We want a folding luggage trolley for people who go by train and bus with a suitcase, a few boxes or the week's shopping. It's for luggage shops and supermarkets, about 100,000 a year, at roughly €25 on the shelf. That leaves us about €7 to make it, so be careful where you spend.

It has to take 40 kg, stand by itself while it's being loaded, then tip back and be pulled along pavements and over kerbs. Parked, the load should sit at least 120 mm off the ground, out of the puddles, and it has to stay put on the way. Wide cases must sit level and neither they nor soft bags may rub on the wheels. The hand should be somewhere between 850 and 1,100 mm up. Folded, it has to go behind a car seat or into a hall cupboard: no more than 700 mm high, 400 wide and 180 deep. People carry it up stairs empty, so keep it under 3 kg. No tools to open or fold it, and any catch should give at 40 N or less, because many buyers are elderly. It will be out in rain and on wet winter streets.

We're an ordinary metal goods firm: sawing, turning, presswork, tube and wire bending, several kinds of welding, painting, and a plater down the road. Die casters, extruders, sewing shops and moulders of plastic, foam and rubber are all within reach, and so are the usual fastener catalogues.

# The design

## What 40 kg does when the cart tips

The worst moment is when the cart is tipped and its front support leaves the floor. The load is 392 N, with its centre about 165 mm ahead of the uprights. With the hand bar 899 mm above the axle, the pull is 392 × 165 / 899 = 72 N, so I design the handle for 75 N.

Each upright then bends with 72 × 820 / 2 = 29.5 Nm at the deck's pivot, 79 mm above the axle. A 15.9 × 1.2 mm tube has a modulus of 189 mm³, which gives 156 MPa. S355 steel carries that easily once. The guard is welded to the tubes' backs 11.5 mm higher, at about 154 MPa, and fatigue there has still to be worked out.

## Fitting a 970 mm handle into 700 mm

| Question | Option | Verdict |
|---|---|---|
| Handle | One piece | About 970 mm high; the limit is 700 |
| | Telescoping | Needs sliding fits over paint and a lock in each leg; too dear |
| | **Folding over on two rivets** | One wire latch; chosen |
| Deck | Toe plate on the floor | Fails the 120 mm clearance |
| | Raised deck, separate prop | One more thing to set by hand |
| | **Raised deck with linked stand** | One movement opens both; chosen |
| Deck width | Fixed wide deck | Meets the uprights before it folds flat |
| | **Narrow deck, turn-out wings** | Folds between the uprights; chosen |
| Tube | Aluminium | Lighter, but dearer, and 156 MPa is too much beside a weld in common grades |
| | **Steel** | Chosen |

The handle's rivets are 452 mm above the axle, about halfway up. The folded hand bar therefore ends near axle height. The handle's tails are cranked, so its legs stand one tube diameter behind the rivets and stop against the frame's shoulders. Folded, it turns 173 degrees and rests on the deck's rear ends.

## A latch that pulling cannot open

A wire latch turns in the handle's legs and hooks over the frame's top bar. Its pull runs through the bar's centre, 54.6 mm from the rivets, so tension doesn't lift it. At 75 N on the grip it carries 75 × 447 / 54.6 = 614 N, or 307 N a hook. I choose 5.5 mm spring wire; its stress is an estimated 375 MPa, to be tested. The hooks reach just past the bar's widest point and snap on by about half a millimetre.

## A deck that brings its own leg

Two links join the axle to a rod through the stand's knees. Lowering the deck swings the stand out until its knees meet the deck's corners. The foot lands ahead of the stand's rivets, so a parked load presses it onto that stop.

When the cart tips, the links hold up the deck. Their line passes 77.7 mm from the deck's pivot: 392 × 165 / 77.7 = 832 N, or 416 N a link. A 6 mm wire 318 mm long buckles at π² × 205,000 × 63.6 / 318² ≈ 1,270 N. One of 5.5 mm would buckle at 900, too near the 832 N that a jolt puts on it when it doubles the load. Halving the pivot's height above the axle would about double the push and leave no room for such a jolt.

The links push on the axle 35 mm inside the uprights. If the uprights gave no help, 416 × 35 / 49 mm³ would be 297 MPa in the 7.9 mm bar. Cold-drawn bar yields at about 520, but beside its welds the heat can take it back towards 355. The axle is welded to the uprights, which share the bending. With the links 59 mm inside I would expect 310 MPa, and a jolt that doubled it would bend the axle. At 35 mm the links' part falls by 41% and the wheels' part stays; I estimate 210 MPa, to be tested.

Of the 196 N on each side of the deck, the links lift 76 N and the pivot 120 N, so a side bends with up to 120 × 165 = 19.8 Nm. A 15.9 × 1 mm tube has a modulus of 164 mm³, which gives 121 MPa.

## Wide cases, narrow deck

The deck is 230.5 mm wide and folds between uprights 234.1 mm apart. Two wire wings turn out over its sides and widen it to 336 mm. Turned in, they lie below the deck, the first on a short rod under its nose and the second on the first. A wire guard loops over both tyres, its front level with the wings' tops. An elastic cord from the top bar to two hooks on the nose holds the load.

## Wheels without bearings

Loaded, a wheel carries 43 × 9.81 / 2 = 211 N. On 18 mm of plain bore that is 211 / (18 × 8.06) = 1.5 MPa, modest for polypropylene. At walking pace the bore rubs at about 0.08 m/s, so its heat and wear on a long loaded walk are to be tested. The bore is 8.3 mm, with 0.24 mm of play on the painted axle. The wheels are 138 mm across, inside the 180 mm folded depth.

## Pieces and processes at 100,000 a year

| Piece | Material | Process and what it asks |
|---|---|---|
| Frame, handle, platform, stand | S355 tube, 15.9 and 12.7 mm | CNC bent, drilled in jigs, powder coated; holes clear of bends, except in the stand's knees |
| Cross tube | S355 tube, 12.7 × 1 | Cut, coped, drilled, welded before coating |
| Guard, links | S355 wire, 5 and 6 mm | Formed from coil; the guard's inside radii at least one wire diameter, the links' axle eyes left open until assembly |
| Latch, wings | Spring steel, 5.5 and 4 mm | Formed from coil, stress-relieved, powder coated |
| Axle, wing rest | S355 cold-drawn bar | Cut, chamfered, welded in, coated with the neighbour |
| Pivot rod, stand rod | S355 bar, 5 and 6.35 mm | Cut, black zinc plated; last forming after fitting |
| Hubs, hooks | Polypropylene | Injection moulded; draft and thin, ribbed walls |
| Tyres | Natural rubber | Compression moulded; shallow grooves that strip |
| Grip | Polyurethane foam | Moulded with its own skin |

## What we buy

We buy semi-tubular 5 mm rivets, push-on axle caps, nylon spacers, tube plugs, rubber tube for the foot's sleeve, cord and crimps. Each of the six hinge gaps takes a nylon M5 washer and a DIN 137 wave washer. The wave washer takes up paint and play, and its friction should hold the empty cart open or folded.

## Order of assembly

1. Weld guard and axle to the frame, and cross tube and wing rest to the platform. Coat.
2. Slide the grip on the handle, plug the tubes, rivet the handle to the frame and spring in the latch.
3. Slide the sleeve round to the stand's foot, rivet the stand to the platform and spring in the wings.
4. Pass the pivot rod through frame and platform and pinch its end.
5. Close the links' eyes on the axle, fit the stand rod, and stake the nibs that keep the links in place.
6. Fit spacers, wheels and caps, then cord and hooks.

## Check against the brief

- **40 kg, tipped and pulled over kerbs:** to be tested. The sums above leave room for a jolt that doubles the load, except perhaps at the axle's welds: it puts 2 × 210 = 420 MPa on the axle, which yields at 520, or near 355 where welding softens it, 2 × 156 = 312 MPa on the uprights, which yield at 355, and 2 × 416 = 832 N on each link, which buckles at 1,270. The stress at those welds must be worked out, and the axle thickened if it is too high.
- **Stands by itself:** met on level ground, on two wheels and the stand's foot 365 mm ahead of the axle. There are no brakes, so on a slope it must be held. A loaded one could roll into the road, so the stand's foot, which carries about 165 / 365 = 45% of the load, has a rubber sleeve. Bare paint, at a wet friction of about 0.2, would slide on a slope of 0.45 × 0.2 = 9%; rubber, at about 0.5, should hold to some 22%. Both hold less with the stand uphill, and the sleeve is to be tested on a ramp.
- **Load 120 mm off the ground:** met for cases and boxes, 156 mm at their lowest edge. How far a soft bag sags through the open deck is to be tested.
- **Wide cases level and off the wheels:** met, within the 2 degrees that the parked cart leans back. The wires' tops are 91 to 92 mm above the axle; the tyres reach 69.
- **Soft bags off the wheels:** to be tested. The guard's loops are open, and a very soft bag could sag through or in front of them.
- **Load stays put:** to be tested.
- **Hand height:** met, about 967 mm.
- **Folded size:** met, about 595 × 361 × 157 mm, with the slack cord tucked in.
- **Under 3 kg:** not shown; on paper it passes by about 1%, and tube walls 3% over size would add 45 g to the 1.5 kg of tube and use that up. The pieces weigh 2.89 kg, and paint and the free cord add about 0.07, which makes 2.96 kg. A deck tube with a 1.5 mm wall, not 1, would add 0.87 m × 165 g/m = 144 g and bring the cart to 3.10 kg. A painted cart is still to be weighed, and the walls' tolerance set from it.
- **No tools:** met.
- **Catch at 40 N or less:** to be tested. I estimate 30 N, but only if the snap is held between 0.3 and 0.7 mm.
- **Rain and wet streets:** to be tested.
- **€7:** not costed; a priced list of parts and processes must settle it before release. Steel tube, rivets, plain wheel bores and a single wire latch serve it.

Weak spots, all still open:

- A hard jolt with 40 kg and the deck level could still bend the uprights, at about 355 / 156 = 2.3 times the load, or the axle, at about 520 / 210 = 2.5 times (355 / 210 = 1.7 if the peak is at a weld), or buckle a link, at about 1,270 / 416 = 3 times. This is to be tested at a kerb.
- The latch's pins sit in the inner walls only; a heave far beyond 75 N could draw them, and the handle would then give way. At 75 N they are drawn an estimated 2.8 of their 14 mm, and the uprights bend first, at 72 × 355 / 156 = 164 N; this is to be tested at a kerb.
- Turned-in wings carry only about 120 N, so heavy soft bags need them turned out. Wings of 5 mm wire would add about 50 g and take the cart past 3 kg, so the client is to be asked for a label that says so.
- A kerb blow on one wheel may mark a wing hole in the nose, and sooner in its 1 mm wall than in one of 1.5 mm. If that loosens a wing, the hole needs a bush.
- Hinge friction won't hold a loaded deck half folded; the client is to be asked for a warning in the leaflet.
- A jolt that doubles 40 kg relies on the axle being cold-drawn, and on its welds not undoing that.

Trials that hold up the cart's release:

- Links and foot sleeve: a loaded cart must pass kerbs and ramp, and its latch's pins must hold.
- Deck tube: its rivet holes must stand those kerbs, and a painted cart with its cord must weigh under 3 kg.

design.py (build123d, millimetres) builds the pieces and their assembly, and ends with product, the parts list, where each made piece names the folder of its shop programs. Its other words: bodies: what moves as one, the first standing still; joins: how the copies of a body hold; joints: a tree, each at 0 in the pose drawn; stops: copies that meet at the end of a range; loops: pins that close a linkage; rolls: how it runs on the floor; cables: drawn only; order: each copy with the way it comes from, and how far; show: about six seconds of the product at work; along: threaded on before the wire is fixed; bends: pressed aside as the other moves; in_place: wound, tied or threaded where it sits; carries: the load of its use; yearly: how many are made in a year; spec: the ratings, loads, sizes and flows of such a product.

FILE: design.py
"""Folding luggage trolley. The cart's sizes run from the middle of the axle: x forward, y across, z up the frame."""
from math import asin, atan2, cos, degrees, hypot, radians, sin, tan

from build123d import *


# Stock and fasteners
TUBE, SMALL_TUBE, TUBE_BEND = 15.875, 12.7, 42
WALL, FRAME_WALL = 1, 1.2  # the frame bears the handle's pull
AXLE, STAND_ROD, LINK_WIRE, HEAVY_WIRE, ROD, WIRE, CORD = 7.938, 6.35, 6, 5.5, 5, 4, 6.5  # rod and wire are cold-drawn: in S355 they yield at 520 MPa
RIVET, RIVET_HEAD, RIVET_HEAD_H, RIVET_ROLL = 5, 9, 1.5, 7.5
# The tubes' holes are drilled, and have no punch's dimple round them
STAND_ROD_HOLE, LATCH_HOLE, ROD_HOLE, RIVET_HOLE, WIRE_HOLE = 6.6, 5.9, 5.5, 5.3, 4.5  # with room for the coat
AXLE_HOLE = 8.1  # the axle is welded in, and the uprights share its bending: 210 MPa when 40 kg is tipped
WASHER, WAVE_WASHER, WASHER_D = 1, 0.5, 10  # a nylon and a wave washer between tubes that turn on each other
PIVOT_GAP = WASHER + 0.8  # the wave washer takes up coat and play, and its friction keeps the cart open or folded
PLUG, SMALL_PLUG = (3, 11), (1.5, 6)  # head, and depth in the tube
PLUG_BITE = 0.3  # the ribs stand so much over the bore, and fold back in it
PIN_PLAY = 1  # the latch's ends stop short of their tubes' far walls
DRAFT, COAT = 1, 0.06

# Frame and wheel guard
FRAME_Y, FRAME_TOP, FRAME_FOOT, PIVOT_Z, RIVET_Z = 125, 511, -19, 79, 452
FRAME_HOLES = [(0, AXLE_HOLE), (PIVOT_Z, ROD_HOLE), (RIVET_Z, RIVET_HOLE)]
INNER_Y = FRAME_Y - TUBE - PIVOT_GAP  # legs of the handle, sides of the platform
GUARD_Y, GUARD_NOSE, GUARD_RISE, GUARD_LOOP, GUARD_BEND, GUARD_SPLAY = 178, 51, 11.5, 14, 7.5, 18
GUARD_DROOP = 2  # the loops fall to the wings' level, so that a wide case bears next to their welds
GUARD_OFF = (TUBE + ROD) / 2  # it lies against the uprights

# Handle and grip, from the rivets
HANDLE_TOP, HANDLE_BEND, HANDLE_TAIL, HANDLE_CRANK = 447, 48, 17, 22
HANDLE_STACK = 2 * (TUBE + COAT) + PIVOT_GAP  # the rivets are set against the wave washers
GRIP_L, GRIP_W, GRIP_BACK, GRIP_TOP, GRIP_BELLY = 116, 24, 19, 13, 19
GRIP_BORE = TUBE - 1  # the foam is stretched on the tube
FINGERS, FINGER_PITCH, FINGER_R, FINGER_DEEP = 4, 20.5, 16, 3.5

# Latch, from its pivot in the handle's legs
LATCH_RISE, LATCH_BEND = 6.5, 11  # of the heavy wire: 75 N on the grip gives 375 MPa, and draws its pins 2.8 of their 14 mm
LATCH_Y = FRAME_Y - TUBE_BEND  # its hooks lie at the very ends of the top bar, which spares the wire
LATCH_WRAP, LATCH_NECK, LATCH_FLARE, LATCH_LIP = 37, 3, 30, 13  # it wraps past the bar's far side, and so snaps on
LATCH_AT = Vector(-TUBE, 0, FRAME_TOP + LATCH_RISE)
LATCH_HOLE_AT = LATCH_AT - (0, 0, RIVET_Z)

# Platform and wings, from the pivot
NOSE_X, PLATFORM_TAIL, CROSS_X, ROD_FLAT = 326, 19, 53, 6
CROSS_L = 2 * INNER_Y - 11  # over the ears of its coped ends
PIVOT_ROD_L = 2 * FRAME_Y + TUBE + 2 * (1.2 * ROD + ROD_FLAT - 0.6)  # the pinches begin just inside the holes
WING_Y, WING_REACH, WING_BAR, WING_BEND, WING_PIN = 47, 119, 160, 8, 18.6
WING_SPRING = 8  # a free wing's outer corners stand so many degrees more open, so that its pins press into their holes
WING_SEAT = 0.4  # the pins' rims bear on the tubes' hollow far walls, so far short of their bottoms
WING_KNEE, WING_CRANK = 44, (TUBE + WIRE) / 2  # both wings lie level on the platform's sides
REST_L, REST_LAP, REST_SLOPE = 42, 4, 8  # a stub of the stand's rod under the nose, between the hooks, that the turned-in wings lie on
REST_OFF = (TUBE + STAND_ROD) / 2  # it lies against the nose
WING_FROM, WING_TO = CROSS_X - SMALL_TUBE / 2 + WALL + WING_SEAT, NOSE_X + TUBE / 2 - WALL - WING_SEAT
WING_X = (WING_FROM + WING_TO) / 2

# Stand, from its rivets, and links; slopes in degrees below level
STAND_X, STAND_TAIL, STAND_LEG, STAND_FOOT_R = 266, 12, 155.2, 28
FOOT_D, FOOT_BORE, FOOT_L = 16, 12, 100  # a rubber sleeve, stretched on the foot, keeps a parked cart from sliding
STAND_KNEE = 43.4  # the knees stop under the platform's corners
STAND_TOP_SLOPE, STAND_LEG_SLOPE, STAND_ROD_SLOPE = 9, 69, 56
STAND_Y = INNER_Y - (TUBE + SMALL_TUBE) / 2 - PIVOT_GAP
STAND_STACK = TUBE + SMALL_TUBE + 2 * COAT + PIVOT_GAP
STAND_ROD_STUB, STAND_ROD_CHAMFER, AXLE_CHAMFER = 7, 1, 0.5
STAND_ROD_L = 2 * (STAND_Y + STAND_ROD_STUB) + SMALL_TUBE
NIB_H, NIB_L, NIB_T, NIB_DENT = 1.2, 2, 1.2, 0.8  # they keep the links in place
LINK_Y, EYE_CLOSE, EYE_PLAY = 90, 80, 0.25  # the links meet the axle near the uprights, which spares it
LINK_FRONT_Y = STAND_Y - (SMALL_TUBE + LINK_WIRE) / 2 - NIB_L  # next to the stand's legs, which the outer nibs hold apart
AXLE_EYE, ROD_EYE = (AXLE + LINK_WIRE) / 2 + EYE_PLAY, (STAND_ROD + LINK_WIRE) / 2 + EYE_PLAY

# Wheel, from its middle plane
WHEEL_R, TYRE_W, TYRE_CROWN, GROOVES, GROOVE_PITCH, GROOVE_W = 69, 35, 1, 8, 3.8, 1.2
HUB_R, HUB_W, LIP_R, DISH_R, DOME_R, BOSS_R, BOSS_H, RECESS_H, SLEEVE_R = 57.5, 34, 10, 47.5, 30, 18.5, 15, 9, 8
HUB_WALL, HUB_BORE, HUB_MOUTH = 3.2, 8.3, 8.5  # the wall bears a kerb; the bore is straight under the tyre
SEAT_R, SEAT_W, FLANGE_T = 51, 18, 2  # the groove that the tyre is stretched into
TYRE_STRETCH = 1  # it is moulded so much under its seat
RIBS, RIB_T, RIB_START, RING_T = 5, 2.7, 52, 2.5  # the ribs are as thin as a kerb allows
SPACER_D, SPACER_BORE, SPACER_L, END_FLOAT = 15, 8.4, 6, 1
CAP_D, CAP_BRIM, CAP_CROWN, CAP_H = 18, 2, 13, 8
CAP_T, CAP_SPRING, CAP_TEETH, CAP_BITE = 0.4, 0.25, 6, 0.2  # the hat's sheet, and the toothed washer in it
WHEEL_Y = FRAME_Y + TUBE / 2 + SPACER_L + HUB_W / 2
CAP_Y = WHEEL_Y + RECESS_H + END_FLOAT
AXLE_L = 2 * (CAP_Y + CAP_H - CAP_T)  # it bottoms in the caps, which sets the wheels' end float

# Cord hook, from the middle of the tube that it hangs on
HOOK_T, HOOK_RIM, HOOK_POCKET, POCKET_R, HOOK_R, THROAT_R = 9, 2, 3, 1.2, 21, 9.5
HOOK_TAIL, HOOK_BACK, HOOK_TIP = -42, 17, -10
HOOK_RIBS = [(-19, 14, 90), (-1, 15, 80), (13, -4, -20)]  # x, y and angle
SOCKET_FROM, SOCKET_TO, SOCKET_D = -49, -32, 14
SOCKET_BORE, SOCKET_MOUTH = 6.8, 7.2
CRIMP_W, CRIMP_H, CRIMP_T, CRIMP_L = 10, 4.6, 1, 5  # closed, the band squeezes the doubled cord by 37 %, and by 25 % when it is stretched
CORD_TAIL, CORD_FOLD = 2.5, CORD / 2 + 0.1
HOOK_Y, HOOK_DROOP = 17, 16

ACROSS, ALONG = (90, 0, 0), (0, 90, 0)
UP = (Align.CENTER, Align.CENTER, Align.MIN)


def slope(length, angle):
    """A step forward in the side view, so many degrees below level."""
    return Vector(length * cos(radians(angle)), 0, -length * sin(radians(angle)))


# Frame, platform, stand and links are a four-bar linkage; parked on the stand, the cart leans back a little
KNEE_START = STAND_KNEE - TUBE_BEND * tan(radians(STAND_LEG_SLOPE - STAND_TOP_SLOPE) / 2)
STAND_ROD_AT = slope(KNEE_START, STAND_TOP_SLOPE) + slope(TUBE_BEND, STAND_TOP_SLOPE + 90) + slope(TUBE_BEND, STAND_ROD_SLOPE - 90)
STAND_FOOT = slope(STAND_KNEE, STAND_TOP_SLOPE) + slope(STAND_LEG, STAND_LEG_SLOPE)
STAND_AT = Vector(STAND_X, 0, PIVOT_Z)
LINK_END, FOOT = STAND_AT + STAND_ROD_AT, STAND_AT + STAND_FOOT
LINK_SPAN = hypot(LINK_END.length, LINK_FRONT_Y - LINK_Y)
LINK_RISE, LINK_SPLAY = degrees(atan2(LINK_END.Z, LINK_END.X)), degrees(asin((LINK_FRONT_Y - LINK_Y) / LINK_SPAN))
LINK_SKEW = degrees(asin((AXLE_EYE + ROD_EYE) / LINK_SPAN))  # the shank passes under the axle and over the stand rod
LEAN = -degrees(atan2(FOOT.Z, FOOT.X) + asin((WHEEL_R - FOOT_D / 2) / FOOT.length))


def mirrored(corners, radii):
    """A bent centre line through the corners of the near side, and back through those of the far side."""
    near = [Vector(p) for p in corners]
    with BuildLine() as line:
        FilletPolyline(*near, *[Vector(p.X, -p.Y, p.Z) for p in near[::-1]], radius=radii + radii[::-1])
    return line.wire()


def bent(path, d, wall=0):
    """Wire or tube along a centre line."""
    with BuildPart() as stock:
        with BuildSketch(Plane(path @ 0, z_dir=path % 0)):
            Circle(d / 2)
            if wall:
                Circle(d / 2 - wall, mode=Mode.SUBTRACT)
        sweep(path=path)
    return stock.part


def pinched(d, length, flat):
    """Rod from y = 0 to length, whose far end is pressed flat and stands upright."""
    neck, shoulder = Plane.XZ.offset(flat - length), Plane.XZ.offset(flat + 1.2 * d - length)
    with BuildPart() as rod:
        with BuildSketch(neck) as blade:
            RectangleRounded(0.4 * d, 1.96 * d, 0.2)
        with BuildSketch(shoulder):
            RectangleRounded(d, d, 0.49 * d)
        loft()
        extrude(blade.sketch, -flat)
        add(bent(Edge.make_line((0, 0, 0), shoulder.origin), d))
    return rod.part


def plain_rod(d, length, lead):
    """Along y, with chamfered ends."""
    with BuildPart() as rod:
        Cylinder(d / 2, length, rotation=ACROSS)
        chamfer(rod.edges().filter_by(GeomType.CIRCLE), lead)
    return rod.part


def nibbed(d, length, lead, eye_y):
    """A rod along y, with nibs pinched up on both sides of each link's eye, where its bending stress is least."""
    with BuildPart() as staked:
        add(plain_rod(d, length, lead))
        with GridLocations(0, 2 * eye_y, 1, 2), GridLocations(0, LINK_WIRE + NIB_L, 1, 2):
            with Locations((0, 0, d / 2), (0, 0, -d / 2)):
                Box(d, NIB_L, 2 * NIB_DENT, mode=Mode.SUBTRACT)
            Box(NIB_T, NIB_L, d + 2 * NIB_H)
    return staked.part


def frame_path():
    return mirrored([(0, -FRAME_Y, FRAME_FOOT), (0, -FRAME_Y, FRAME_TOP)], [TUBE_BEND])


def make_frame():
    with BuildPart() as frame:
        add(bent(frame_path(), TUBE, FRAME_WALL))
        for z, d in FRAME_HOLES:
            with Locations((0, 0, z)):
                Cylinder(d / 2, 3 * FRAME_Y, rotation=ACROSS, mode=Mode.SUBTRACT)
    return frame.part


def guard_path():
    """From the outer side of an upright in a loop over the wheel, and on behind both uprights."""
    out = Vector(1, 0).rotate(Axis.Z, -GUARD_SPLAY)
    weld = Vector(0, -FRAME_Y) + out.rotate(Axis.Z, -90) * GUARD_OFF
    corners = [weld - out * 2, weld + out * ((GUARD_NOSE - weld.X) / out.X), (GUARD_NOSE, -GUARD_Y), (-GUARD_OFF, -GUARD_Y)]
    return mirrored([(x, y, -(x + GUARD_OFF) * tan(radians(GUARD_DROOP))) for x, y, *_ in corners], [GUARD_LOOP, GUARD_LOOP, GUARD_BEND])


def make_guard():
    return bent(guard_path(), ROD)


def handle_path():
    """The crank brings the legs up just behind the frame's shoulders, which stop them."""
    side = Vector(0, -INNER_Y, 0)
    corners = [slope(HANDLE_TAIL, 90 - HANDLE_CRANK), (-TUBE, 0, TUBE / tan(radians(HANDLE_CRANK))), (-TUBE, 0, HANDLE_TOP)]
    return mirrored([side + p for p in corners], [TUBE_BEND, HANDLE_BEND])


def make_handle():
    with BuildPart() as handle:
        add(bent(handle_path(), TUBE, WALL))
        Cylinder(RIVET_HOLE / 2, 3 * INNER_Y, rotation=ACROSS, mode=Mode.SUBTRACT)
        with Locations(LATCH_HOLE_AT):  # inner walls only
            Cylinder(LATCH_HOLE / 2, 2 * INNER_Y, rotation=ACROSS, mode=Mode.SUBTRACT)
    return handle.part


def make_grip():
    with BuildPart() as grip:
        with BuildSketch(Plane.XZ) as section:
            with BuildLine():
                Polyline((GRIP_W / 2, 0), (GRIP_BACK / 2, GRIP_TOP), (-GRIP_BACK / 2, GRIP_TOP), (-GRIP_W / 2, 0))
                EllipticalCenterArc((0, 0), GRIP_W / 2, GRIP_BELLY, start_angle=180, arc_size=180)
            make_face()
            fillet(section.vertices().group_by(Axis.Y)[-1], 3)
        extrude(amount=GRIP_L / 2, both=True)
        fillet(grip.faces().filter_by(Plane.XZ).edges(), 1.5)
        with BuildSketch():
            with Locations((GRIP_BELLY - FINGER_DEEP + FINGER_R, 0)), GridLocations(0, FINGER_PITCH, 1, FINGERS):
                Circle(FINGER_R)
        revolve(axis=Axis.Y, revolution_arc=180, mode=Mode.SUBTRACT)
        Cylinder(GRIP_BORE / 2, GRIP_L, rotation=ACROSS, mode=Mode.SUBTRACT)
    return grip.part


def latch_path():
    """From a pin in the handle's leg over the top bar, in under it, and out to the finger bar."""
    bar, r = Vector(TUBE, -LATCH_Y, -LATCH_RISE), (TUBE + HEAVY_WIRE) / 2
    rise = degrees(asin(r / hypot(TUBE, LATCH_RISE)) - atan2(LATCH_RISE, TUBE))
    crown = bar + slope(r / cos(radians(rise + 90 + LATCH_WRAP) / 2), (LATCH_WRAP - 90 - rise) / 2)
    flare = LATCH_BEND * tan(radians(LATCH_WRAP + LATCH_FLARE) / 2)
    waist = bar + slope(r, LATCH_WRAP) + slope(LATCH_NECK + flare, 90 + LATCH_WRAP)
    lip = waist + slope(flare + LATCH_LIP, 90 - LATCH_FLARE)
    corners = [(0, WALL + PIN_PLAY - INNER_Y - TUBE / 2, 0), (0, -LATCH_Y, 0), crown, waist, lip]
    return mirrored(corners, [LATCH_BEND, r, LATCH_BEND, LATCH_BEND])


def make_latch():
    return bent(latch_path(), HEAVY_WIRE)


def platform_path():
    return mirrored([(-PLATFORM_TAIL, -INNER_Y, 0), (NOSE_X, -INNER_Y, 0)], [TUBE_BEND])


def make_platform():
    with BuildPart() as platform:
        add(bent(platform_path(), TUBE, WALL))
        for x, d in ((0, ROD_HOLE), (STAND_X, RIVET_HOLE)):
            with Locations((x, 0, 0)):
                Cylinder(d / 2, 3 * INNER_Y, rotation=ACROSS, mode=Mode.SUBTRACT)
        with Locations((NOSE_X - TUBE / 2, 0, 0)), GridLocations(0, 2 * WING_Y, 1, 2):  # for the wings, inner wall only
            Cylinder(WIRE_HOLE / 2, TUBE, rotation=ALONG, mode=Mode.SUBTRACT)
    return platform.part


def make_cross_tube():
    with BuildPart() as cross:
        add(bent(Edge.make_line((0, -CROSS_L / 2, 0), (0, CROSS_L / 2, 0)), SMALL_TUBE, WALL))
        with GridLocations(0, 2 * INNER_Y, 1, 2):  # coped to the platform's sides
            Cylinder(TUBE / 2, TUBE, rotation=ALONG, mode=Mode.SUBTRACT)
        with Locations((SMALL_TUBE / 2, 0, 0)), GridLocations(0, 2 * WING_Y, 1, 2):  # for the wings, front wall only
            Cylinder(WIRE_HOLE / 2, SMALL_TUBE, rotation=ALONG, mode=Mode.SUBTRACT)
    return cross.part


def wing_path():
    """Its pins lie on y and turn in the platform; it reaches out along x."""
    root = WING_TO - WING_X - WING_PIN
    knee = root - (root - WING_BAR / 2) * WING_KNEE / WING_REACH
    corners = [(0, -root - WING_PIN, 0), (0, -root, 0), (WING_KNEE, -knee, WING_CRANK), (WING_REACH, -WING_BAR / 2, WING_CRANK)]
    return mirrored(corners, [WING_BEND] * 3)  # sprung in, its outer bar bows a little; it is drawn straight


def make_wing():
    return bent(wing_path(), WIRE)


def make_wing_rest():
    return plain_rod(STAND_ROD, REST_L, STAND_ROD_CHAMFER)


def make_pivot_rod():
    with BuildPart() as rod:
        add(pinched(ROD, PIVOT_ROD_L / 2, ROD_FLAT))
        mirror(about=Plane.XZ)  # this end is pinched once the rod is in
    return rod.part


def stand_path():
    side = Vector(0, -STAND_Y, 0)
    corners = [slope(-STAND_TAIL, STAND_TOP_SLOPE), slope(STAND_KNEE, STAND_TOP_SLOPE), STAND_FOOT]
    return mirrored([side + p for p in corners], [TUBE_BEND, STAND_FOOT_R])


def make_stand():
    with BuildPart() as stand:
        add(bent(stand_path(), SMALL_TUBE, WALL))
        for at, d in (((0, 0, 0), RIVET_HOLE), (STAND_ROD_AT, STAND_ROD_HOLE)):
            with Locations(at):
                Cylinder(d / 2, 3 * STAND_Y, rotation=ACROSS, mode=Mode.SUBTRACT)
    return stand.part


def make_stand_rod():
    return nibbed(STAND_ROD, STAND_ROD_L, STAND_ROD_CHAMFER, LINK_FRONT_Y)


def link_path(fitted=True):
    """Each eye is a half turn whose tail is closed down on the shank; the axle's is open until the link is fitted."""
    length = LINK_SPAN * cos(radians(LINK_SKEW))
    with BuildLine() as line:
        Line((0, -AXLE_EYE), (length, -AXLE_EYE))
        for x, way, r, shut in ((0, -1, AXLE_EYE, fitted), (length, 1, ROD_EYE, True)):
            eye = JernArc((x, -AXLE_EYE), (way, 0), r, -180)
            tail = (r + r * cos(radians(EYE_CLOSE)) - LINK_WIRE - EYE_PLAY) / sin(radians(EYE_CLOSE))
            back = Line(eye @ 1, eye @ 1 + eye % 1 * (EYE_PLAY if shut else EYE_PLAY + r * radians(EYE_CLOSE) + tail))
            if shut:
                close = JernArc(back @ 1, back % 1, r, -EYE_CLOSE)
                Line(close @ 1, close @ 1 + close % 1 * tail)
    return line.wire()


def make_link():
    return bent(link_path(), LINK_WIRE)


def make_axle():
    return nibbed(AXLE, AXLE_L, AXLE_CHAMFER, LINK_Y)


def tyre_seat(stretch=0):
    """Half of the hub's groove, from the middle plane to the flange's edge."""
    return [(SEAT_R - stretch, 0), (SEAT_R - stretch, SEAT_W / 2), (HUB_R, HUB_W / 2 - FLANGE_T)]


def hub_rib(root, tip, *foot):
    """A radial rib with a hollow edge from root to tip; its foot lies in the web, and it thins away from it."""
    away = 1 if root[1] > 0 else -1
    with BuildPart() as rib:
        with BuildSketch(Plane.XZ):
            with BuildLine():
                SagittaArc(root, tip, -away * 1.5)
                Polyline(tip, (tip[0], 0), (DOME_R - 1, 0), *foot, root)
            make_face()
        extrude(amount=RIB_T, both=True)
        with BuildSketch(Plane.YZ):
            Trapezoid(RIB_T + HUB_W * tan(radians(DRAFT)), HUB_W, 90 - DRAFT, rotation=90 - 90 * away)
        extrude(amount=HUB_R, mode=Mode.INTERSECT)
    return rib.part

def make_hub():
    """Along z, with the outer face up."""
    web, face, floor, lip = HUB_WALL / 2, HUB_W / 2, RECESS_H - HUB_WALL, SEAT_W / 2 - 1
    with BuildPart() as hub:
        with BuildSketch(Plane.XZ) as section:
            with BuildLine():
                for s in (1, -1):  # groove, flange and rounded lip, alike on both faces
                    Polyline(*[(r, s * z) for r, z in tyre_seat()], (HUB_R, s * face), (HUB_R - 1, s * face))
                    RadiusArc((HUB_R - 1, s * face), (DISH_R + 0.3, s * lip), -s * LIP_R)
                    Line((DISH_R + 0.3, s * lip), (DISH_R, s * 4))
                    RadiusArc((DISH_R, s * 4), (DISH_R - 3, s * web), s * 3.1)
                Line((DISH_R - 3, web), (DOME_R, web))  # web, dome, the ring round the cap, and the sleeve
                RadiusArc((DOME_R, web), (BOSS_R, RECESS_H), -16)
                Polyline((BOSS_R, RECESS_H), (BOSS_R - 0.2, BOSS_H), (BOSS_R - RING_T + 0.2, BOSS_H), (BOSS_R - RING_T, RECESS_H),
                         (HUB_BORE / 2, RECESS_H), (HUB_BORE / 2, -RECESS_H), (HUB_MOUTH / 2, -face),
                         (SLEEVE_R - 0.5, -face), (SLEEVE_R, floor), (BOSS_R - 1, floor))
                RadiusArc((BOSS_R - 1, floor), (DOME_R - 1.5, -web), 14)
                Line((DOME_R - 1.5, -web), (DISH_R - 3, -web))
            make_face()
            fillet(section.vertices().filter_by_position(Axis.Y, BOSS_H - 0.1, BOSS_H + 0.1), 0.8)
        revolve()
        tip, dome = DISH_R + 2, [(DOME_R - 5.5, 5), (BOSS_R - 1, RECESS_H - 1)]
        with PolarLocations(0, RIBS):  # the outer ribs, and low ones behind them
            add(hub_rib((BOSS_R - 1, RECESS_H + 2), (tip, lip + 2), *dome))
            add(hub_rib((DOME_R - 1, -3.5), (tip, -lip - 2)))
        with PolarLocations(0, RIBS, 180 / RIBS):  # the inner ribs, which brace the sleeve
            add(hub_rib((SLEEVE_R - 2, 1 - face), (tip, -lip - 3), *dome, (SLEEVE_R - 2, RECESS_H - 1)))
    return hub.part


def make_tyre():
    with BuildPart() as tyre:
        with BuildSketch(Plane.XZ):
            with BuildLine():
                Polyline(*tyre_seat(TYRE_STRETCH), (HUB_R, TYRE_W / 2), (WHEEL_R - TYRE_CROWN, TYRE_W / 2), (WHEEL_R, GROOVES * GROOVE_PITCH / 2), (WHEEL_R, 0))
                mirror(about=Plane.XZ)
            make_face()
            with Locations((WHEEL_R, 0)), GridLocations(0, GROOVE_PITCH, 1, GROOVES):
                Circle(GROOVE_W / 2, mode=Mode.SUBTRACT)
        revolve()
    return tyre.part

def make_hook():
    """Flat in x and y, with pockets in both faces; the cord leaves along -x."""
    with BuildSketch() as outline:
        with BuildLine():
            Polyline((-1, THROAT_R - 1), (SOCKET_TO - 2, SOCKET_D / 2), (SOCKET_TO - 2, 4.5), (HOOK_TAIL - 1, 4.5), (HOOK_TAIL, HOOK_BACK))
            RadiusArc((HOOK_TAIL, HOOK_BACK), (-11, HOOK_R), -70)
            ThreePointArc((-11, HOOK_R), (HOOK_R - 2, 1), (HOOK_TIP, 2.5 - HOOK_R))
            Polyline((HOOK_TIP, 2.5 - HOOK_R), (HOOK_TIP, 5 - HOOK_R), (-1, -THROAT_R - 1))
            ThreePointArc((-1, -THROAT_R - 1), (THROAT_R - 1, -1), (-1, THROAT_R - 1))
        make_face()
    with BuildSketch(Plane.XY.offset(HOOK_T / 2)) as pockets:
        add(outline.sketch)
        offset(amount=-HOOK_RIM)
        with Locations((SOCKET_FROM, 0)):
            Rectangle(2 * (SOCKET_TO - SOCKET_FROM), SOCKET_D + HOOK_RIM, mode=Mode.SUBTRACT)
        for x, y, angle in HOOK_RIBS:
            with Locations((x, y)):
                Rectangle(2 * THROAT_R, HOOK_RIM, rotation=angle, mode=Mode.SUBTRACT)
        offset(amount=-POCKET_R)  # in and out again rounds the pockets' ends
        offset(amount=POCKET_R)
    with BuildPart() as hook:
        extrude(outline.sketch, HOOK_T / 2, dir=(0, 0, 1))
        draft(hook.faces() - hook.faces().filter_by(Plane.XY), Plane.XY, DRAFT)
        extrude(pockets.sketch, HOOK_POCKET, dir=(0, 0, -1), mode=Mode.SUBTRACT)
        mirror(about=Plane.XY)
        with BuildSketch():
            Polygon((SOCKET_FROM, SOCKET_MOUTH / 2), (SOCKET_TO, SOCKET_BORE / 2), (SOCKET_TO - 0.4, SOCKET_D / 2), (SOCKET_FROM + 0.3, SOCKET_D / 2 - 1), align=None)
        revolve(axis=Axis.X)
    return hook.part


def make_rivet(stack):
    """Semi-tubular, as set: the head lies on z = 0 and the rolled end under z = -stack."""
    bore = 0.35 * RIVET
    with BuildPart() as rivet:
        with BuildSketch(Plane.XZ):
            with BuildLine():
                Polyline((0, RIVET_HEAD_H), (0, 2 - stack), (bore, 1 - stack), (bore, -stack))
                SagittaArc((bore, -stack), (RIVET_ROLL / 2, -stack), -0.9)
                Polyline((RIVET_ROLL / 2, -stack), (RIVET / 2, -stack), (RIVET / 2, 0), (RIVET_HEAD / 2, 0), (RIVET_HEAD / 2, 0.4))
                TangentArc((0, RIVET_HEAD_H), (RIVET_HEAD / 2, 0.4), tangent=(1, 0))
            make_face()
        revolve()
    return rivet.part


def make_ring(d, bore, length):
    with BuildPart() as ring:
        Cylinder(d / 2, length, align=UP)
        Hole(bore / 2)
    return ring.part


def make_plug(d, wall, head, deep):
    """For a tube that ends at z = 0."""
    with BuildPart() as plug:
        Cylinder(d / 2, head, align=UP)
        fillet(plug.edges().sort_by(Axis.Z)[-1], 0.4 * head)
        with Locations(*[(0, 0, -deep * k / 4.6) for k in range(1, 5)]):  # ribs and sleeve
            Cylinder(d / 2 - wall + PLUG_BITE, 0.9, align=UP)
        with Locations((0, 0, -deep)):
            Cylinder(d / 2 - wall - 1.2, deep, align=UP)
            Cylinder(d / 2 - wall - 2.4, deep, align=UP, mode=Mode.SUBTRACT)
    return plug.part


def make_cap():
    """Push-on hat cap for a plain 8 mm axle."""
    with BuildPart() as cap:
        Cylinder(CAP_D / 2, CAP_BRIM, align=UP)
        fillet(cap.edges().sort_by(Axis.Z)[-1], 1.2)
        Cylinder(CAP_CROWN / 2, CAP_H, align=UP)
        fillet(cap.edges().sort_by(Axis.Z)[-1], 2.5)
        offset(amount=-CAP_T, openings=cap.faces().sort_by(Axis.Z)[0])
    return cap.part


def make_cap_washer():
    """Dished, so that its teeth slide on to the axle and bite when pulled."""
    rim, tip, rise = CAP_D / 2 - CAP_T, AXLE / 2 - CAP_BITE, 1.2
    with BuildPart() as washer:
        with BuildSketch(Plane.XZ):
            Polygon((rim, 0), (rim, CAP_SPRING), (tip, rise + CAP_SPRING), (tip, rise), align=None)
        revolve()
        with PolarLocations(tip, CAP_TEETH):
            Box(3, 1.2, CAP_H, mode=Mode.SUBTRACT)
    return washer.part


def make_crimp():
    """As closed on both strands of the cord."""
    with BuildPart() as crimp:
        with BuildSketch(Plane(origin=(CORD_FOLD, 0, CORD_TAIL))):
            SlotOverall(CRIMP_W + 2 * CRIMP_T, CRIMP_H + 2 * CRIMP_T)
            SlotOverall(CRIMP_W, CRIMP_H, mode=Mode.SUBTRACT)
        extrude(amount=CRIMP_L)
    return crimp.part


def make_cord_end():
    """The cord's last length: through the hook's socket, doubled back to bear on it, and necked by the crimp."""
    turn = CORD_TAIL + CRIMP_L + 0.5
    with BuildPart() as end:
        with BuildLine(Plane.XZ) as path:
            Line((0, SOCKET_FROM - SOCKET_TO), (0, turn))
            JernArc((0, turn), (0, 1), CORD_FOLD, -180)
            Line((2 * CORD_FOLD, turn), (2 * CORD_FOLD, 0))
        add(bent(path.wire(), CORD))
        with Locations((CORD_FOLD, 0, CORD_TAIL)):
            Cylinder(2 * CORD, CRIMP_L, align=UP, mode=Mode.SUBTRACT)
        with BuildSketch(Plane(origin=(CORD_FOLD, 0, CORD_TAIL))):
            SlotOverall(CRIMP_W, CRIMP_H)
        extrude(amount=CRIMP_L)
    return end.part


def ends(at, path):
    """Both ends of a bent tube, with z pointing out of them."""
    return [at * Plane(path @ t, z_dir=path % t * way).location for t, way in ((0, -1), (1, 1))]


def sides(at, y):
    """A near and a far place on a line across the cart, with z pointing outward."""
    return [at * Pos(0, s * y, 0) * Rot(-90 * s, 0, 0) for s in (-1, 1)]


CART = Pos(0, 0, WHEEL_R) * Rot(0, -LEAN, 0)
PLATFORM, HANDLE, STAND = CART * Pos(0, 0, PIVOT_Z), CART * Pos(0, 0, RIVET_Z), CART * Pos(STAND_AT)
HOOKS = [PLATFORM * Pos(NOSE_X, s * HOOK_Y, 0) * Rot(90, 0, HOOK_DROOP) for s in (-1, 1)]
LINKS = [CART * Pos(0, s * LINK_Y, 0) * Rot(0, -LINK_RISE, s * LINK_SPLAY) * Rot(90, 0, LINK_SKEW) for s in (-1, 1)]
TUBE_ENDS = ends(CART, frame_path()) + ends(HANDLE, handle_path()) + ends(PLATFORM, platform_path())
STAND_ENDS = ends(STAND, stand_path())

if __name__ == "__main__":
    wing, link, hub, tyre, hook = make_wing(), make_link(), make_hub(), make_tyre(), make_hook()
    wheels = [at * Rot(0, 0, RIB_START) for at in sides(CART, WHEEL_Y)]
    sockets = [at * Pos(SOCKET_TO, 0, 0) * Rot(0, 90, turn) for at, turn in zip(HOOKS, (180, 0))]
    pivots = sides(HANDLE, INNER_Y + TUBE / 2) + sides(PLATFORM, INNER_Y + TUBE / 2) + sides(STAND, STAND_Y + SMALL_TUBE / 2)
    assembly = Compound(children=[
        CART * make_frame(),  # Frame-1
        PLATFORM * Pos(0, 0, GUARD_RISE) * make_guard(),  # Guard-1
        HANDLE * make_handle(),  # Handle-1
        HANDLE * Pos(-TUBE, 0, HANDLE_TOP) * make_grip(),  # Grip-1
        CART * Pos(LATCH_AT) * make_latch(),  # Latch-1
        PLATFORM * make_platform(),  # Platform-1
        PLATFORM * Pos(CROSS_X, 0, 0) * make_cross_tube(),  # Cross tube-1
        PLATFORM * Pos(NOSE_X, 0, 0) * Rot(0, -REST_SLOPE, 90) * Pos(0, REST_L / 2 - REST_LAP, -REST_OFF) * make_wing_rest(),  # Wing rest-1
        *[PLATFORM * Pos(WING_X, s * WING_Y, 0) * Rot(0, 0, 90 * s) * wing for s in (-1, 1)],  # Wing
        PLATFORM * make_pivot_rod(),  # Pivot rod-1
        STAND * make_stand(),  # Stand-1
        STAND * Pos(STAND_FOOT) * Pos(0, FOOT_L / 2, 0) * Rot(90, 0, 0) * make_ring(FOOT_D, FOOT_BORE, FOOT_L),  # Foot sleeve-1
        STAND * Pos(STAND_ROD_AT) * Rot(0, STAND_ROD_SLOPE - 90, 0) * make_stand_rod(),  # Stand rod-1
        *[at * link for at in LINKS],  # Link
        CART * make_axle(),  # Axle-1
        *[at * hub for at in wheels],  # Hub
        *[at * tyre for at in wheels],  # Tyre
        *[at * hook for at in HOOKS],  # Hook
        *[at * make_ring(SPACER_D, SPACER_BORE, SPACER_L) for at in sides(CART, FRAME_Y + TUBE / 2)],  # Spacer
        *[at * make_cap() for at in sides(CART, CAP_Y)],  # Axle cap
        *[at * make_cap_washer() for at in sides(CART, CAP_Y)],  # Cap washer
        *[at * make_rivet(HANDLE_STACK) for at in sides(HANDLE, FRAME_Y + TUBE / 2)],  # Handle rivet
        *[at * make_rivet(STAND_STACK) for at in sides(STAND, INNER_Y + TUBE / 2)],  # Stand rivet
        *[at * make_ring(WASHER_D, RIVET_HOLE, WASHER) for at in pivots],  # Washer
        *[at * Pos(0, 0, WASHER) * make_ring(WASHER_D, RIVET_HOLE, WAVE_WASHER) for at in pivots],  # Wave washer
        *[at * make_plug(TUBE, WALL, *PLUG) for at in TUBE_ENDS],  # Tube plug
        *[at * make_plug(SMALL_TUBE, WALL, *SMALL_PLUG) for at in STAND_ENDS],  # Stand plug
        *[at * make_crimp() for at in sockets],  # Cord crimp
        *[at * make_cord_end() for at in sockets],  # Cord end
    ])


def spot(at, *point):
    return list((at * Pos(*point)).position)


def cord():
    """One elastic cord: from the near hook up to a cow hitch on the top bar, and down to the far hook."""
    r = (TUBE + CORD) / 2 + 0.1
    hitch = [(12, 11, -10), (r, 11, 0), (0, 11, r), (-r, 8, 0), (0, 4, -r), (17, 3.5, -r), (28, 3.5, -26), (35, 4, -62), (60, 8, -175)]
    sag = [(112, 12, 108), (170, 16, 25), (228, 19, -13)]
    near, far = ([("frame", spot(CART, x, s * y, FRAME_TOP + z)) for x, y, z in hitch]
                 + [("platform", spot(PLATFORM, x, s * y, z)) for x, y, z in sag]
                 + [(f"{side} hook", spot(hook, x, 0, 0)) for x in (SOCKET_FROM - 6, SOCKET_FROM)] for (s, side), hook in zip(SIDES, HOOKS))
    run = near[::-1] + [("frame", spot(CART, 12, 0, FRAME_TOP - r - CORD - 0.5))] + far
    ways = [(Vector(b) - Vector(a)).normalized() for (_, a), (_, b) in zip(run, run[1:])]
    return [[body, at, list((a + b).normalized())] for (body, at), a, b in zip(run, ways[:1] + ways, ways + ways[-1:])]


def made(folder, material="structural steel S355", finish="black paint", **more):
    return {"folder": folder, "material": material, "finish": finish, **more}


def bought(name, material, finish, **more):
    return {"bought": name, "material": material, "finish": finish, **more}


def hinge(name, on, at, axis=(0, 1, 0), **more):
    return {"name": name, "type": "hinge", "on": on, "moves": name, "at": at, "axis": list(axis), **more}


def put(copy, way, travel):
    return {"put": [copy], "from": list(way), "travel": travel}


def pair(piece, travel):
    """A near and a far copy, each from its own side."""
    return [put(f"{piece}-{k}", (0, s, 0), travel) for k, s in ((1, -1), (2, 1))]


def washers(way, travel, *numbers):
    return [put(f"{piece}-{k}", way, travel) for k in numbers for piece in ("Washer", "Wave washer")]


def plugs(piece, places, *numbers):
    return [put(f"{piece}-{k}", places[k - 1].z_axis.direction, 12) for k in numbers]


SIDES = ((-1, "near"), (1, "far"))
FORWARD, UPWARD, BACK = CART.x_axis.direction, CART.z_axis.direction, (0, -1, 0)
HANDLE_FOLD, PLATFORM_FOLD, LATCH_SWING, WING_FOLD = 172.75, 85.7, 286, (180.2, 175.3)
HOOKS_UP, LATCH_UP = {"near hook": 125, "far hook": 125}, {"latch": 100}
WINGS_IN = {"near wing": WING_FOLD[0], "far wing": WING_FOLD[1]}

product = {
    "name": "Folding luggage trolley",
    "yearly": 100000,
    "pieces": {
        "Frame": made("frame"),
        "Guard": made("guard"),
        "Handle": made("handle"),
        "Grip": made("grip", "foam", "#2c2c2e plastic"),  # polyurethane with a skin
        "Latch": made("latch", "spring steel"),
        "Platform": made("platform"),
        "Cross tube": made("cross_tube"),
        "Wing rest": made("wing_rest"),
        "Wing": made("wing", "spring steel", flexible=True),
        "Pivot rod": made("pivot_rod", finish="blackened steel", set=True),
        "Stand": made("stand"),
        "Stand rod": made("stand_rod", finish="blackened steel", set=True),
        "Link": made("link", set=True),
        "Axle": made("axle", set=True),
        "Hub": made("hub", "PP", "#7d2b2b plastic"),
        "Tyre": made("tyre", "rubber NR", "black rubber"),
        "Hook": made("hook", "PP", "black plastic"),
        "Spacer": bought("round spacer M8 x 6, bore 8.4, outside 15, nylon", "PA6", "black plastic"),
        "Axle cap": bought("push-on axle cap 8 mm, hat shape, steel", "zinc steel", "chrome"),
        "Cap washer": bought("push-on axle cap 8 mm, hat shape, steel", "spring steel", "zinc steel", flexible=True),
        "Handle rivet": bought("semi-tubular rivet 5 x 37, oval head, steel", "zinc steel", "zinc steel", set=True),
        "Stand rivet": bought("semi-tubular rivet 5 x 34, oval head, steel", "zinc steel", "blackened steel", set=True),
        "Washer": {"bought": "NYLON M5", "finish": "black plastic"},
        "Wave washer": {"bought": "DIN137 M5", "finish": "blackened steel"},
        "Tube plug": bought("ribbed tube plug for tube dia. 16 x 1-1.2", "polyethylene", "black plastic", flexible=True),
        "Foot sleeve": bought("rubber tube 12 x 2 mm, cut to 100 mm", "rubber NR", "black rubber"),
        "Stand plug": bought("ribbed tube plug for tube dia. 12.7 x 1", "polyethylene", "black plastic", flexible=True),
        "Cord crimp": bought("crimp band for doubled 6.5 mm elastic cord", "zinc steel", "zinc steel"),
        "Cord end": bought("elastic cord 6.5 mm, braided", "rubber", "black rubber"),
    },
    "bodies": {
        # the cart tips about its axle, which turns in the loose spacers; washers and rivets are listed with a neighbour
        "spacers": ["Spacer-1", "Spacer-2"],
        "frame": ["Frame-1", "Guard-1", "Axle-1", "Pivot rod-1", "Wave washer-3", "Wave washer-4",
                  *[f"{piece}-{k}" for piece in ("Axle cap", "Cap washer", "Handle rivet", "Tube plug", "Wave washer") for k in (1, 2)]],
        "handle": ["Handle-1", "Grip-1", "Tube plug-3", "Tube plug-4", "Washer-1", "Washer-2"],
        "latch": ["Latch-1"],
        "platform": ["Platform-1", "Cross tube-1", "Wing rest-1", "Tube plug-5", "Tube plug-6", "Stand rivet-1", "Stand rivet-2",
                     "Washer-3", "Washer-4", "Wave washer-5", "Wave washer-6"],
        "stand": ["Stand-1", "Foot sleeve-1", "Stand rod-1", "Stand plug-1", "Stand plug-2", "Washer-5", "Washer-6"],
        **{f"{side} {body}": [f"{piece}-{k}" for piece in pieces] for k, (_, side) in enumerate(SIDES, 1)
           for body, pieces in (("wing", ["Wing"]), ("link", ["Link"]), ("wheel", ["Hub", "Tyre"]), ("hook", ["Hook", "Cord crimp", "Cord end"]))},
    },
    "joins": [
        ["Guard-1", "Frame-1", "weld"],  # resistance welds at four crossings
        ["Axle-1", "Frame-1", "weld"],  # MIG, on the inner sides of the feet
        ["Cross tube-1", "Platform-1", "weld"],  # MIG, round the coped ends
        ["Wing rest-1", "Platform-1", "weld"],  # MIG, along both sides of the crossing
        ["Grip-1", "Handle-1", "press"],
        ["Foot sleeve-1", "Stand-1", "press"],
        ["Pivot rod-1", "Frame-1", "stake"],
        ["Stand rod-1", "Stand-1", "stake"],
        # the snap is a tyre stretched over its hub's flange into the groove; a rivet is rolled over the inner tube and grips neither
        *[join for k in (1, 2) for join in (
            [f"Tube plug-{k}", "Frame-1", "press"], [f"Tube plug-{k + 2}", "Handle-1", "press"], [f"Tube plug-{k + 4}", "Platform-1", "press"],
            [f"Stand plug-{k}", "Stand-1", "press"], [f"Tyre-{k}", f"Hub-{k}", "snap"], [f"Cap washer-{k}", "Axle-1", "press"],
            [f"Handle rivet-{k}", "Frame-1", "stake"], [f"Stand rivet-{k}", "Platform-1", "stake"], [f"Cord crimp-{k}", f"Cord end-{k}", "crimp"],
            [f"Cord end-{k}", f"Hook-{k}", "linked"])],
    ],
    "joints": [
        hinge("frame", "spacers", spot(CART, 0, 0, 0), BACK, range=[0, 90], holds_by="hand"),  # tipped back to be pulled, or laid on the floor
        hinge("handle", "frame", spot(HANDLE, 0, 0, 0), BACK, range=[0, HANDLE_FOLD], after=LATCH_UP, holds_by=["Latch-1", "Frame-1"]),
        # shut, it is snapped over the top bar and takes 30 N to lift; open, it swings freely
        hinge("latch", "handle", spot(CART, *LATCH_AT), BACK, range=[0, LATCH_SWING], holds_by="hand"),
        # the handle is folded down on to the platform's tails, and then the platform is folded up against its legs
        hinge("platform", "frame", spot(PLATFORM, 0, 0, 0), BACK, range=[0, PLATFORM_FOLD], lifted=True,
              after={**HOOKS_UP, **WINGS_IN, **LATCH_UP, "handle": HANDLE_FOLD}, holds_by=["Wave washer-3", "Washer-3"]),
        hinge("stand", "platform", spot(STAND, 0, 0, 0), holds_by=["Wave washer-5", "Washer-5"]),
        *[joint for (s, side), fold, first in zip(SIDES, WING_FOLD, ({}, {"near wing": WING_FOLD[0]})) for joint in (
            # a wing is turned over by hand, and its weight keeps it on either stop; the second lies on the first
            hinge(f"{side} wing", "platform", spot(PLATFORM, WING_X, s * WING_Y, 0), FORWARD * s, range=[0, fold], after={**HOOKS_UP, **first}, holds_by="hand"),
            hinge(f"{side} link", "frame", spot(CART, 0, s * LINK_Y, 0)),
            hinge(f"{side} wheel", "frame", spot(CART, 0, s * WHEEL_Y, 0)),
            # a hook comes right off the nose, to go round the load or to let the wings fold
            hinge(f"{side} hook", "platform", spot(PLATFORM, NOSE_X, s * HOOK_Y, 0), slack=True))],
    ],
    "loops": [{"between": [f"{side} link", "stand"], "at": spot(CART, LINK_END.X, s * LINK_FRONT_Y, LINK_END.Z), "axis": [0, 1, 0]} for s, side in SIDES],
    "stops": [{"joint": joint, "at": at, "between": between} for joint, at, *between in (
        ("handle", 0, "Handle-1", "Frame-1"), ("handle", HANDLE_FOLD, "Handle-1", "Tube plug-5"),
        ("platform", 0, "Stand-1", "Platform-1"), ("platform", PLATFORM_FOLD, "Platform-1", "Handle-1"),
        ("near wing", 0, "Wing-1", "Platform-1"), ("near wing", WING_FOLD[0], "Wing-1", "Wing rest-1"),
        ("far wing", 0, "Wing-2", "Platform-1"), ("far wing", WING_FOLD[1], "Wing-2", "Wing-1"))],
    "bends": [["Latch-1", "Frame-1"]],  # its hooks spring 0.55 over the top bar
    "rolls": {"along": [1, 0, 0], "wheels": [["near wheel", "Tyre-1"], ["far wheel", "Tyre-2"]]},
    "cables": [{"d": CORD, "finish": "black rubber", "through": cord()}],  # elastic: it stretches by half over a load

    "order": [
        {"put": ["Frame-1"]}, put("Guard-1", -UPWARD, 130), put("Axle-1", (0, 1, 0), 360), *plugs("Tube plug", TUBE_ENDS, 1, 2),
        {"group": "handle", "steps": [{"put": ["Handle-1"]}, {"put": ["Grip-1"], "along": "Handle-1"}, *plugs("Tube plug", TUBE_ENDS, 3, 4)]},
        put("@handle", -FORWARD, 60), *washers(FORWARD, 30, 1, 2), *pair("Handle rivet", 45),
        put("Latch-1", FORWARD * 3 + UPWARD * 2, 60),  # latch and wings are squeezed, and spring into their holes
        {"group": "deck", "steps": [
            {"put": ["Platform-1"]}, put("Cross tube-1", -FORWARD, 90), put("Wing rest-1", -UPWARD, 20), *plugs("Tube plug", TUBE_ENDS, 5, 6),
            {"group": "stand", "steps": [{"put": ["Stand-1"]}, {"put": ["Foot sleeve-1"], "along": "Stand-1"}, *plugs("Stand plug", STAND_ENDS, 1, 2)]},
            put("@stand", -UPWARD, 40), *washers(UPWARD, 30, 5, 6), *pair("Stand rivet", 45),
            put("Wing-1", UPWARD, 40), put("Wing-2", UPWARD, 40)]},
        put("@deck", FORWARD, 90), *washers(-UPWARD, 20, 3, 4), put("Pivot rod-1", (0, 1, 0), 310),
        # a link is hooked on the axle from behind, and that eye is closed
        *[{"put": [f"Link-{k}"], "path": [list(at.x_axis.direction * -20), list(UPWARD * -100)]} for k, at in enumerate(LINKS, 1)],
        put("Stand rod-1", (0, 1, 0), 230),
        *pair("Spacer", 50),
        *[step for k, s in ((1, -1), (2, 1)) for step in (
            {"group": f"wheel {k}", "steps": [{"put": [f"Hub-{k}"]}, put(f"Tyre-{k}", (0, s, 0), 45)]}, put(f"@wheel {k}", (0, s, 0), 50))],
        *[{"put": [f"Axle cap-{k}", f"Cap washer-{k}"], "from": [0, s, 0], "travel": 20} for k, s in ((1, -1), (2, 1))],
        *[step for k, at in enumerate(HOOKS, 1) for step in (
            {"group": f"hook {k}", "steps": [{"put": [f"Hook-{k}"]}, *[{"put": [f"Cord {part}-{k}"], "in_place": "threaded"} for part in ("end", "crimp")]]},
            {"put": [f"@hook {k}"], "path": [list(Vector(spot(at, *p)) - at.position) for p in ((8, 3, 0), (30, 25, 0))]})],
    ],
    "show": [
        {"move": {"frame": 30}, "seconds": 0.6},
        {"move": {"roll": -300}, "seconds": 1.2},
        {"move": {"frame": 0, **HOOKS_UP}, "seconds": 0.6},
        *[{"move": {wing: fold}, "seconds": 0.6} for wing, fold in WINGS_IN.items()],
        {"move": LATCH_UP, "seconds": 0.4},
        {"move": {"handle": HANDLE_FOLD}, "seconds": 1.2},
        {"move": {"platform": PLATFORM_FOLD, "frame": 0}, "seconds": 1.2},
    ],
    "carries": [{"on": ["Platform-1", "Cross tube-1", "Wing-1", "Wing-2"], "newtons": 400}],
    "spec": {"size": [450, 360, 980], "grams": 2890, "loads": [{"on": "Handle-1", "newtons": 75, "way": [-1, 0, 0], "at": spot(HANDLE, -TUBE, 0, HANDLE_TOP)}]},
}
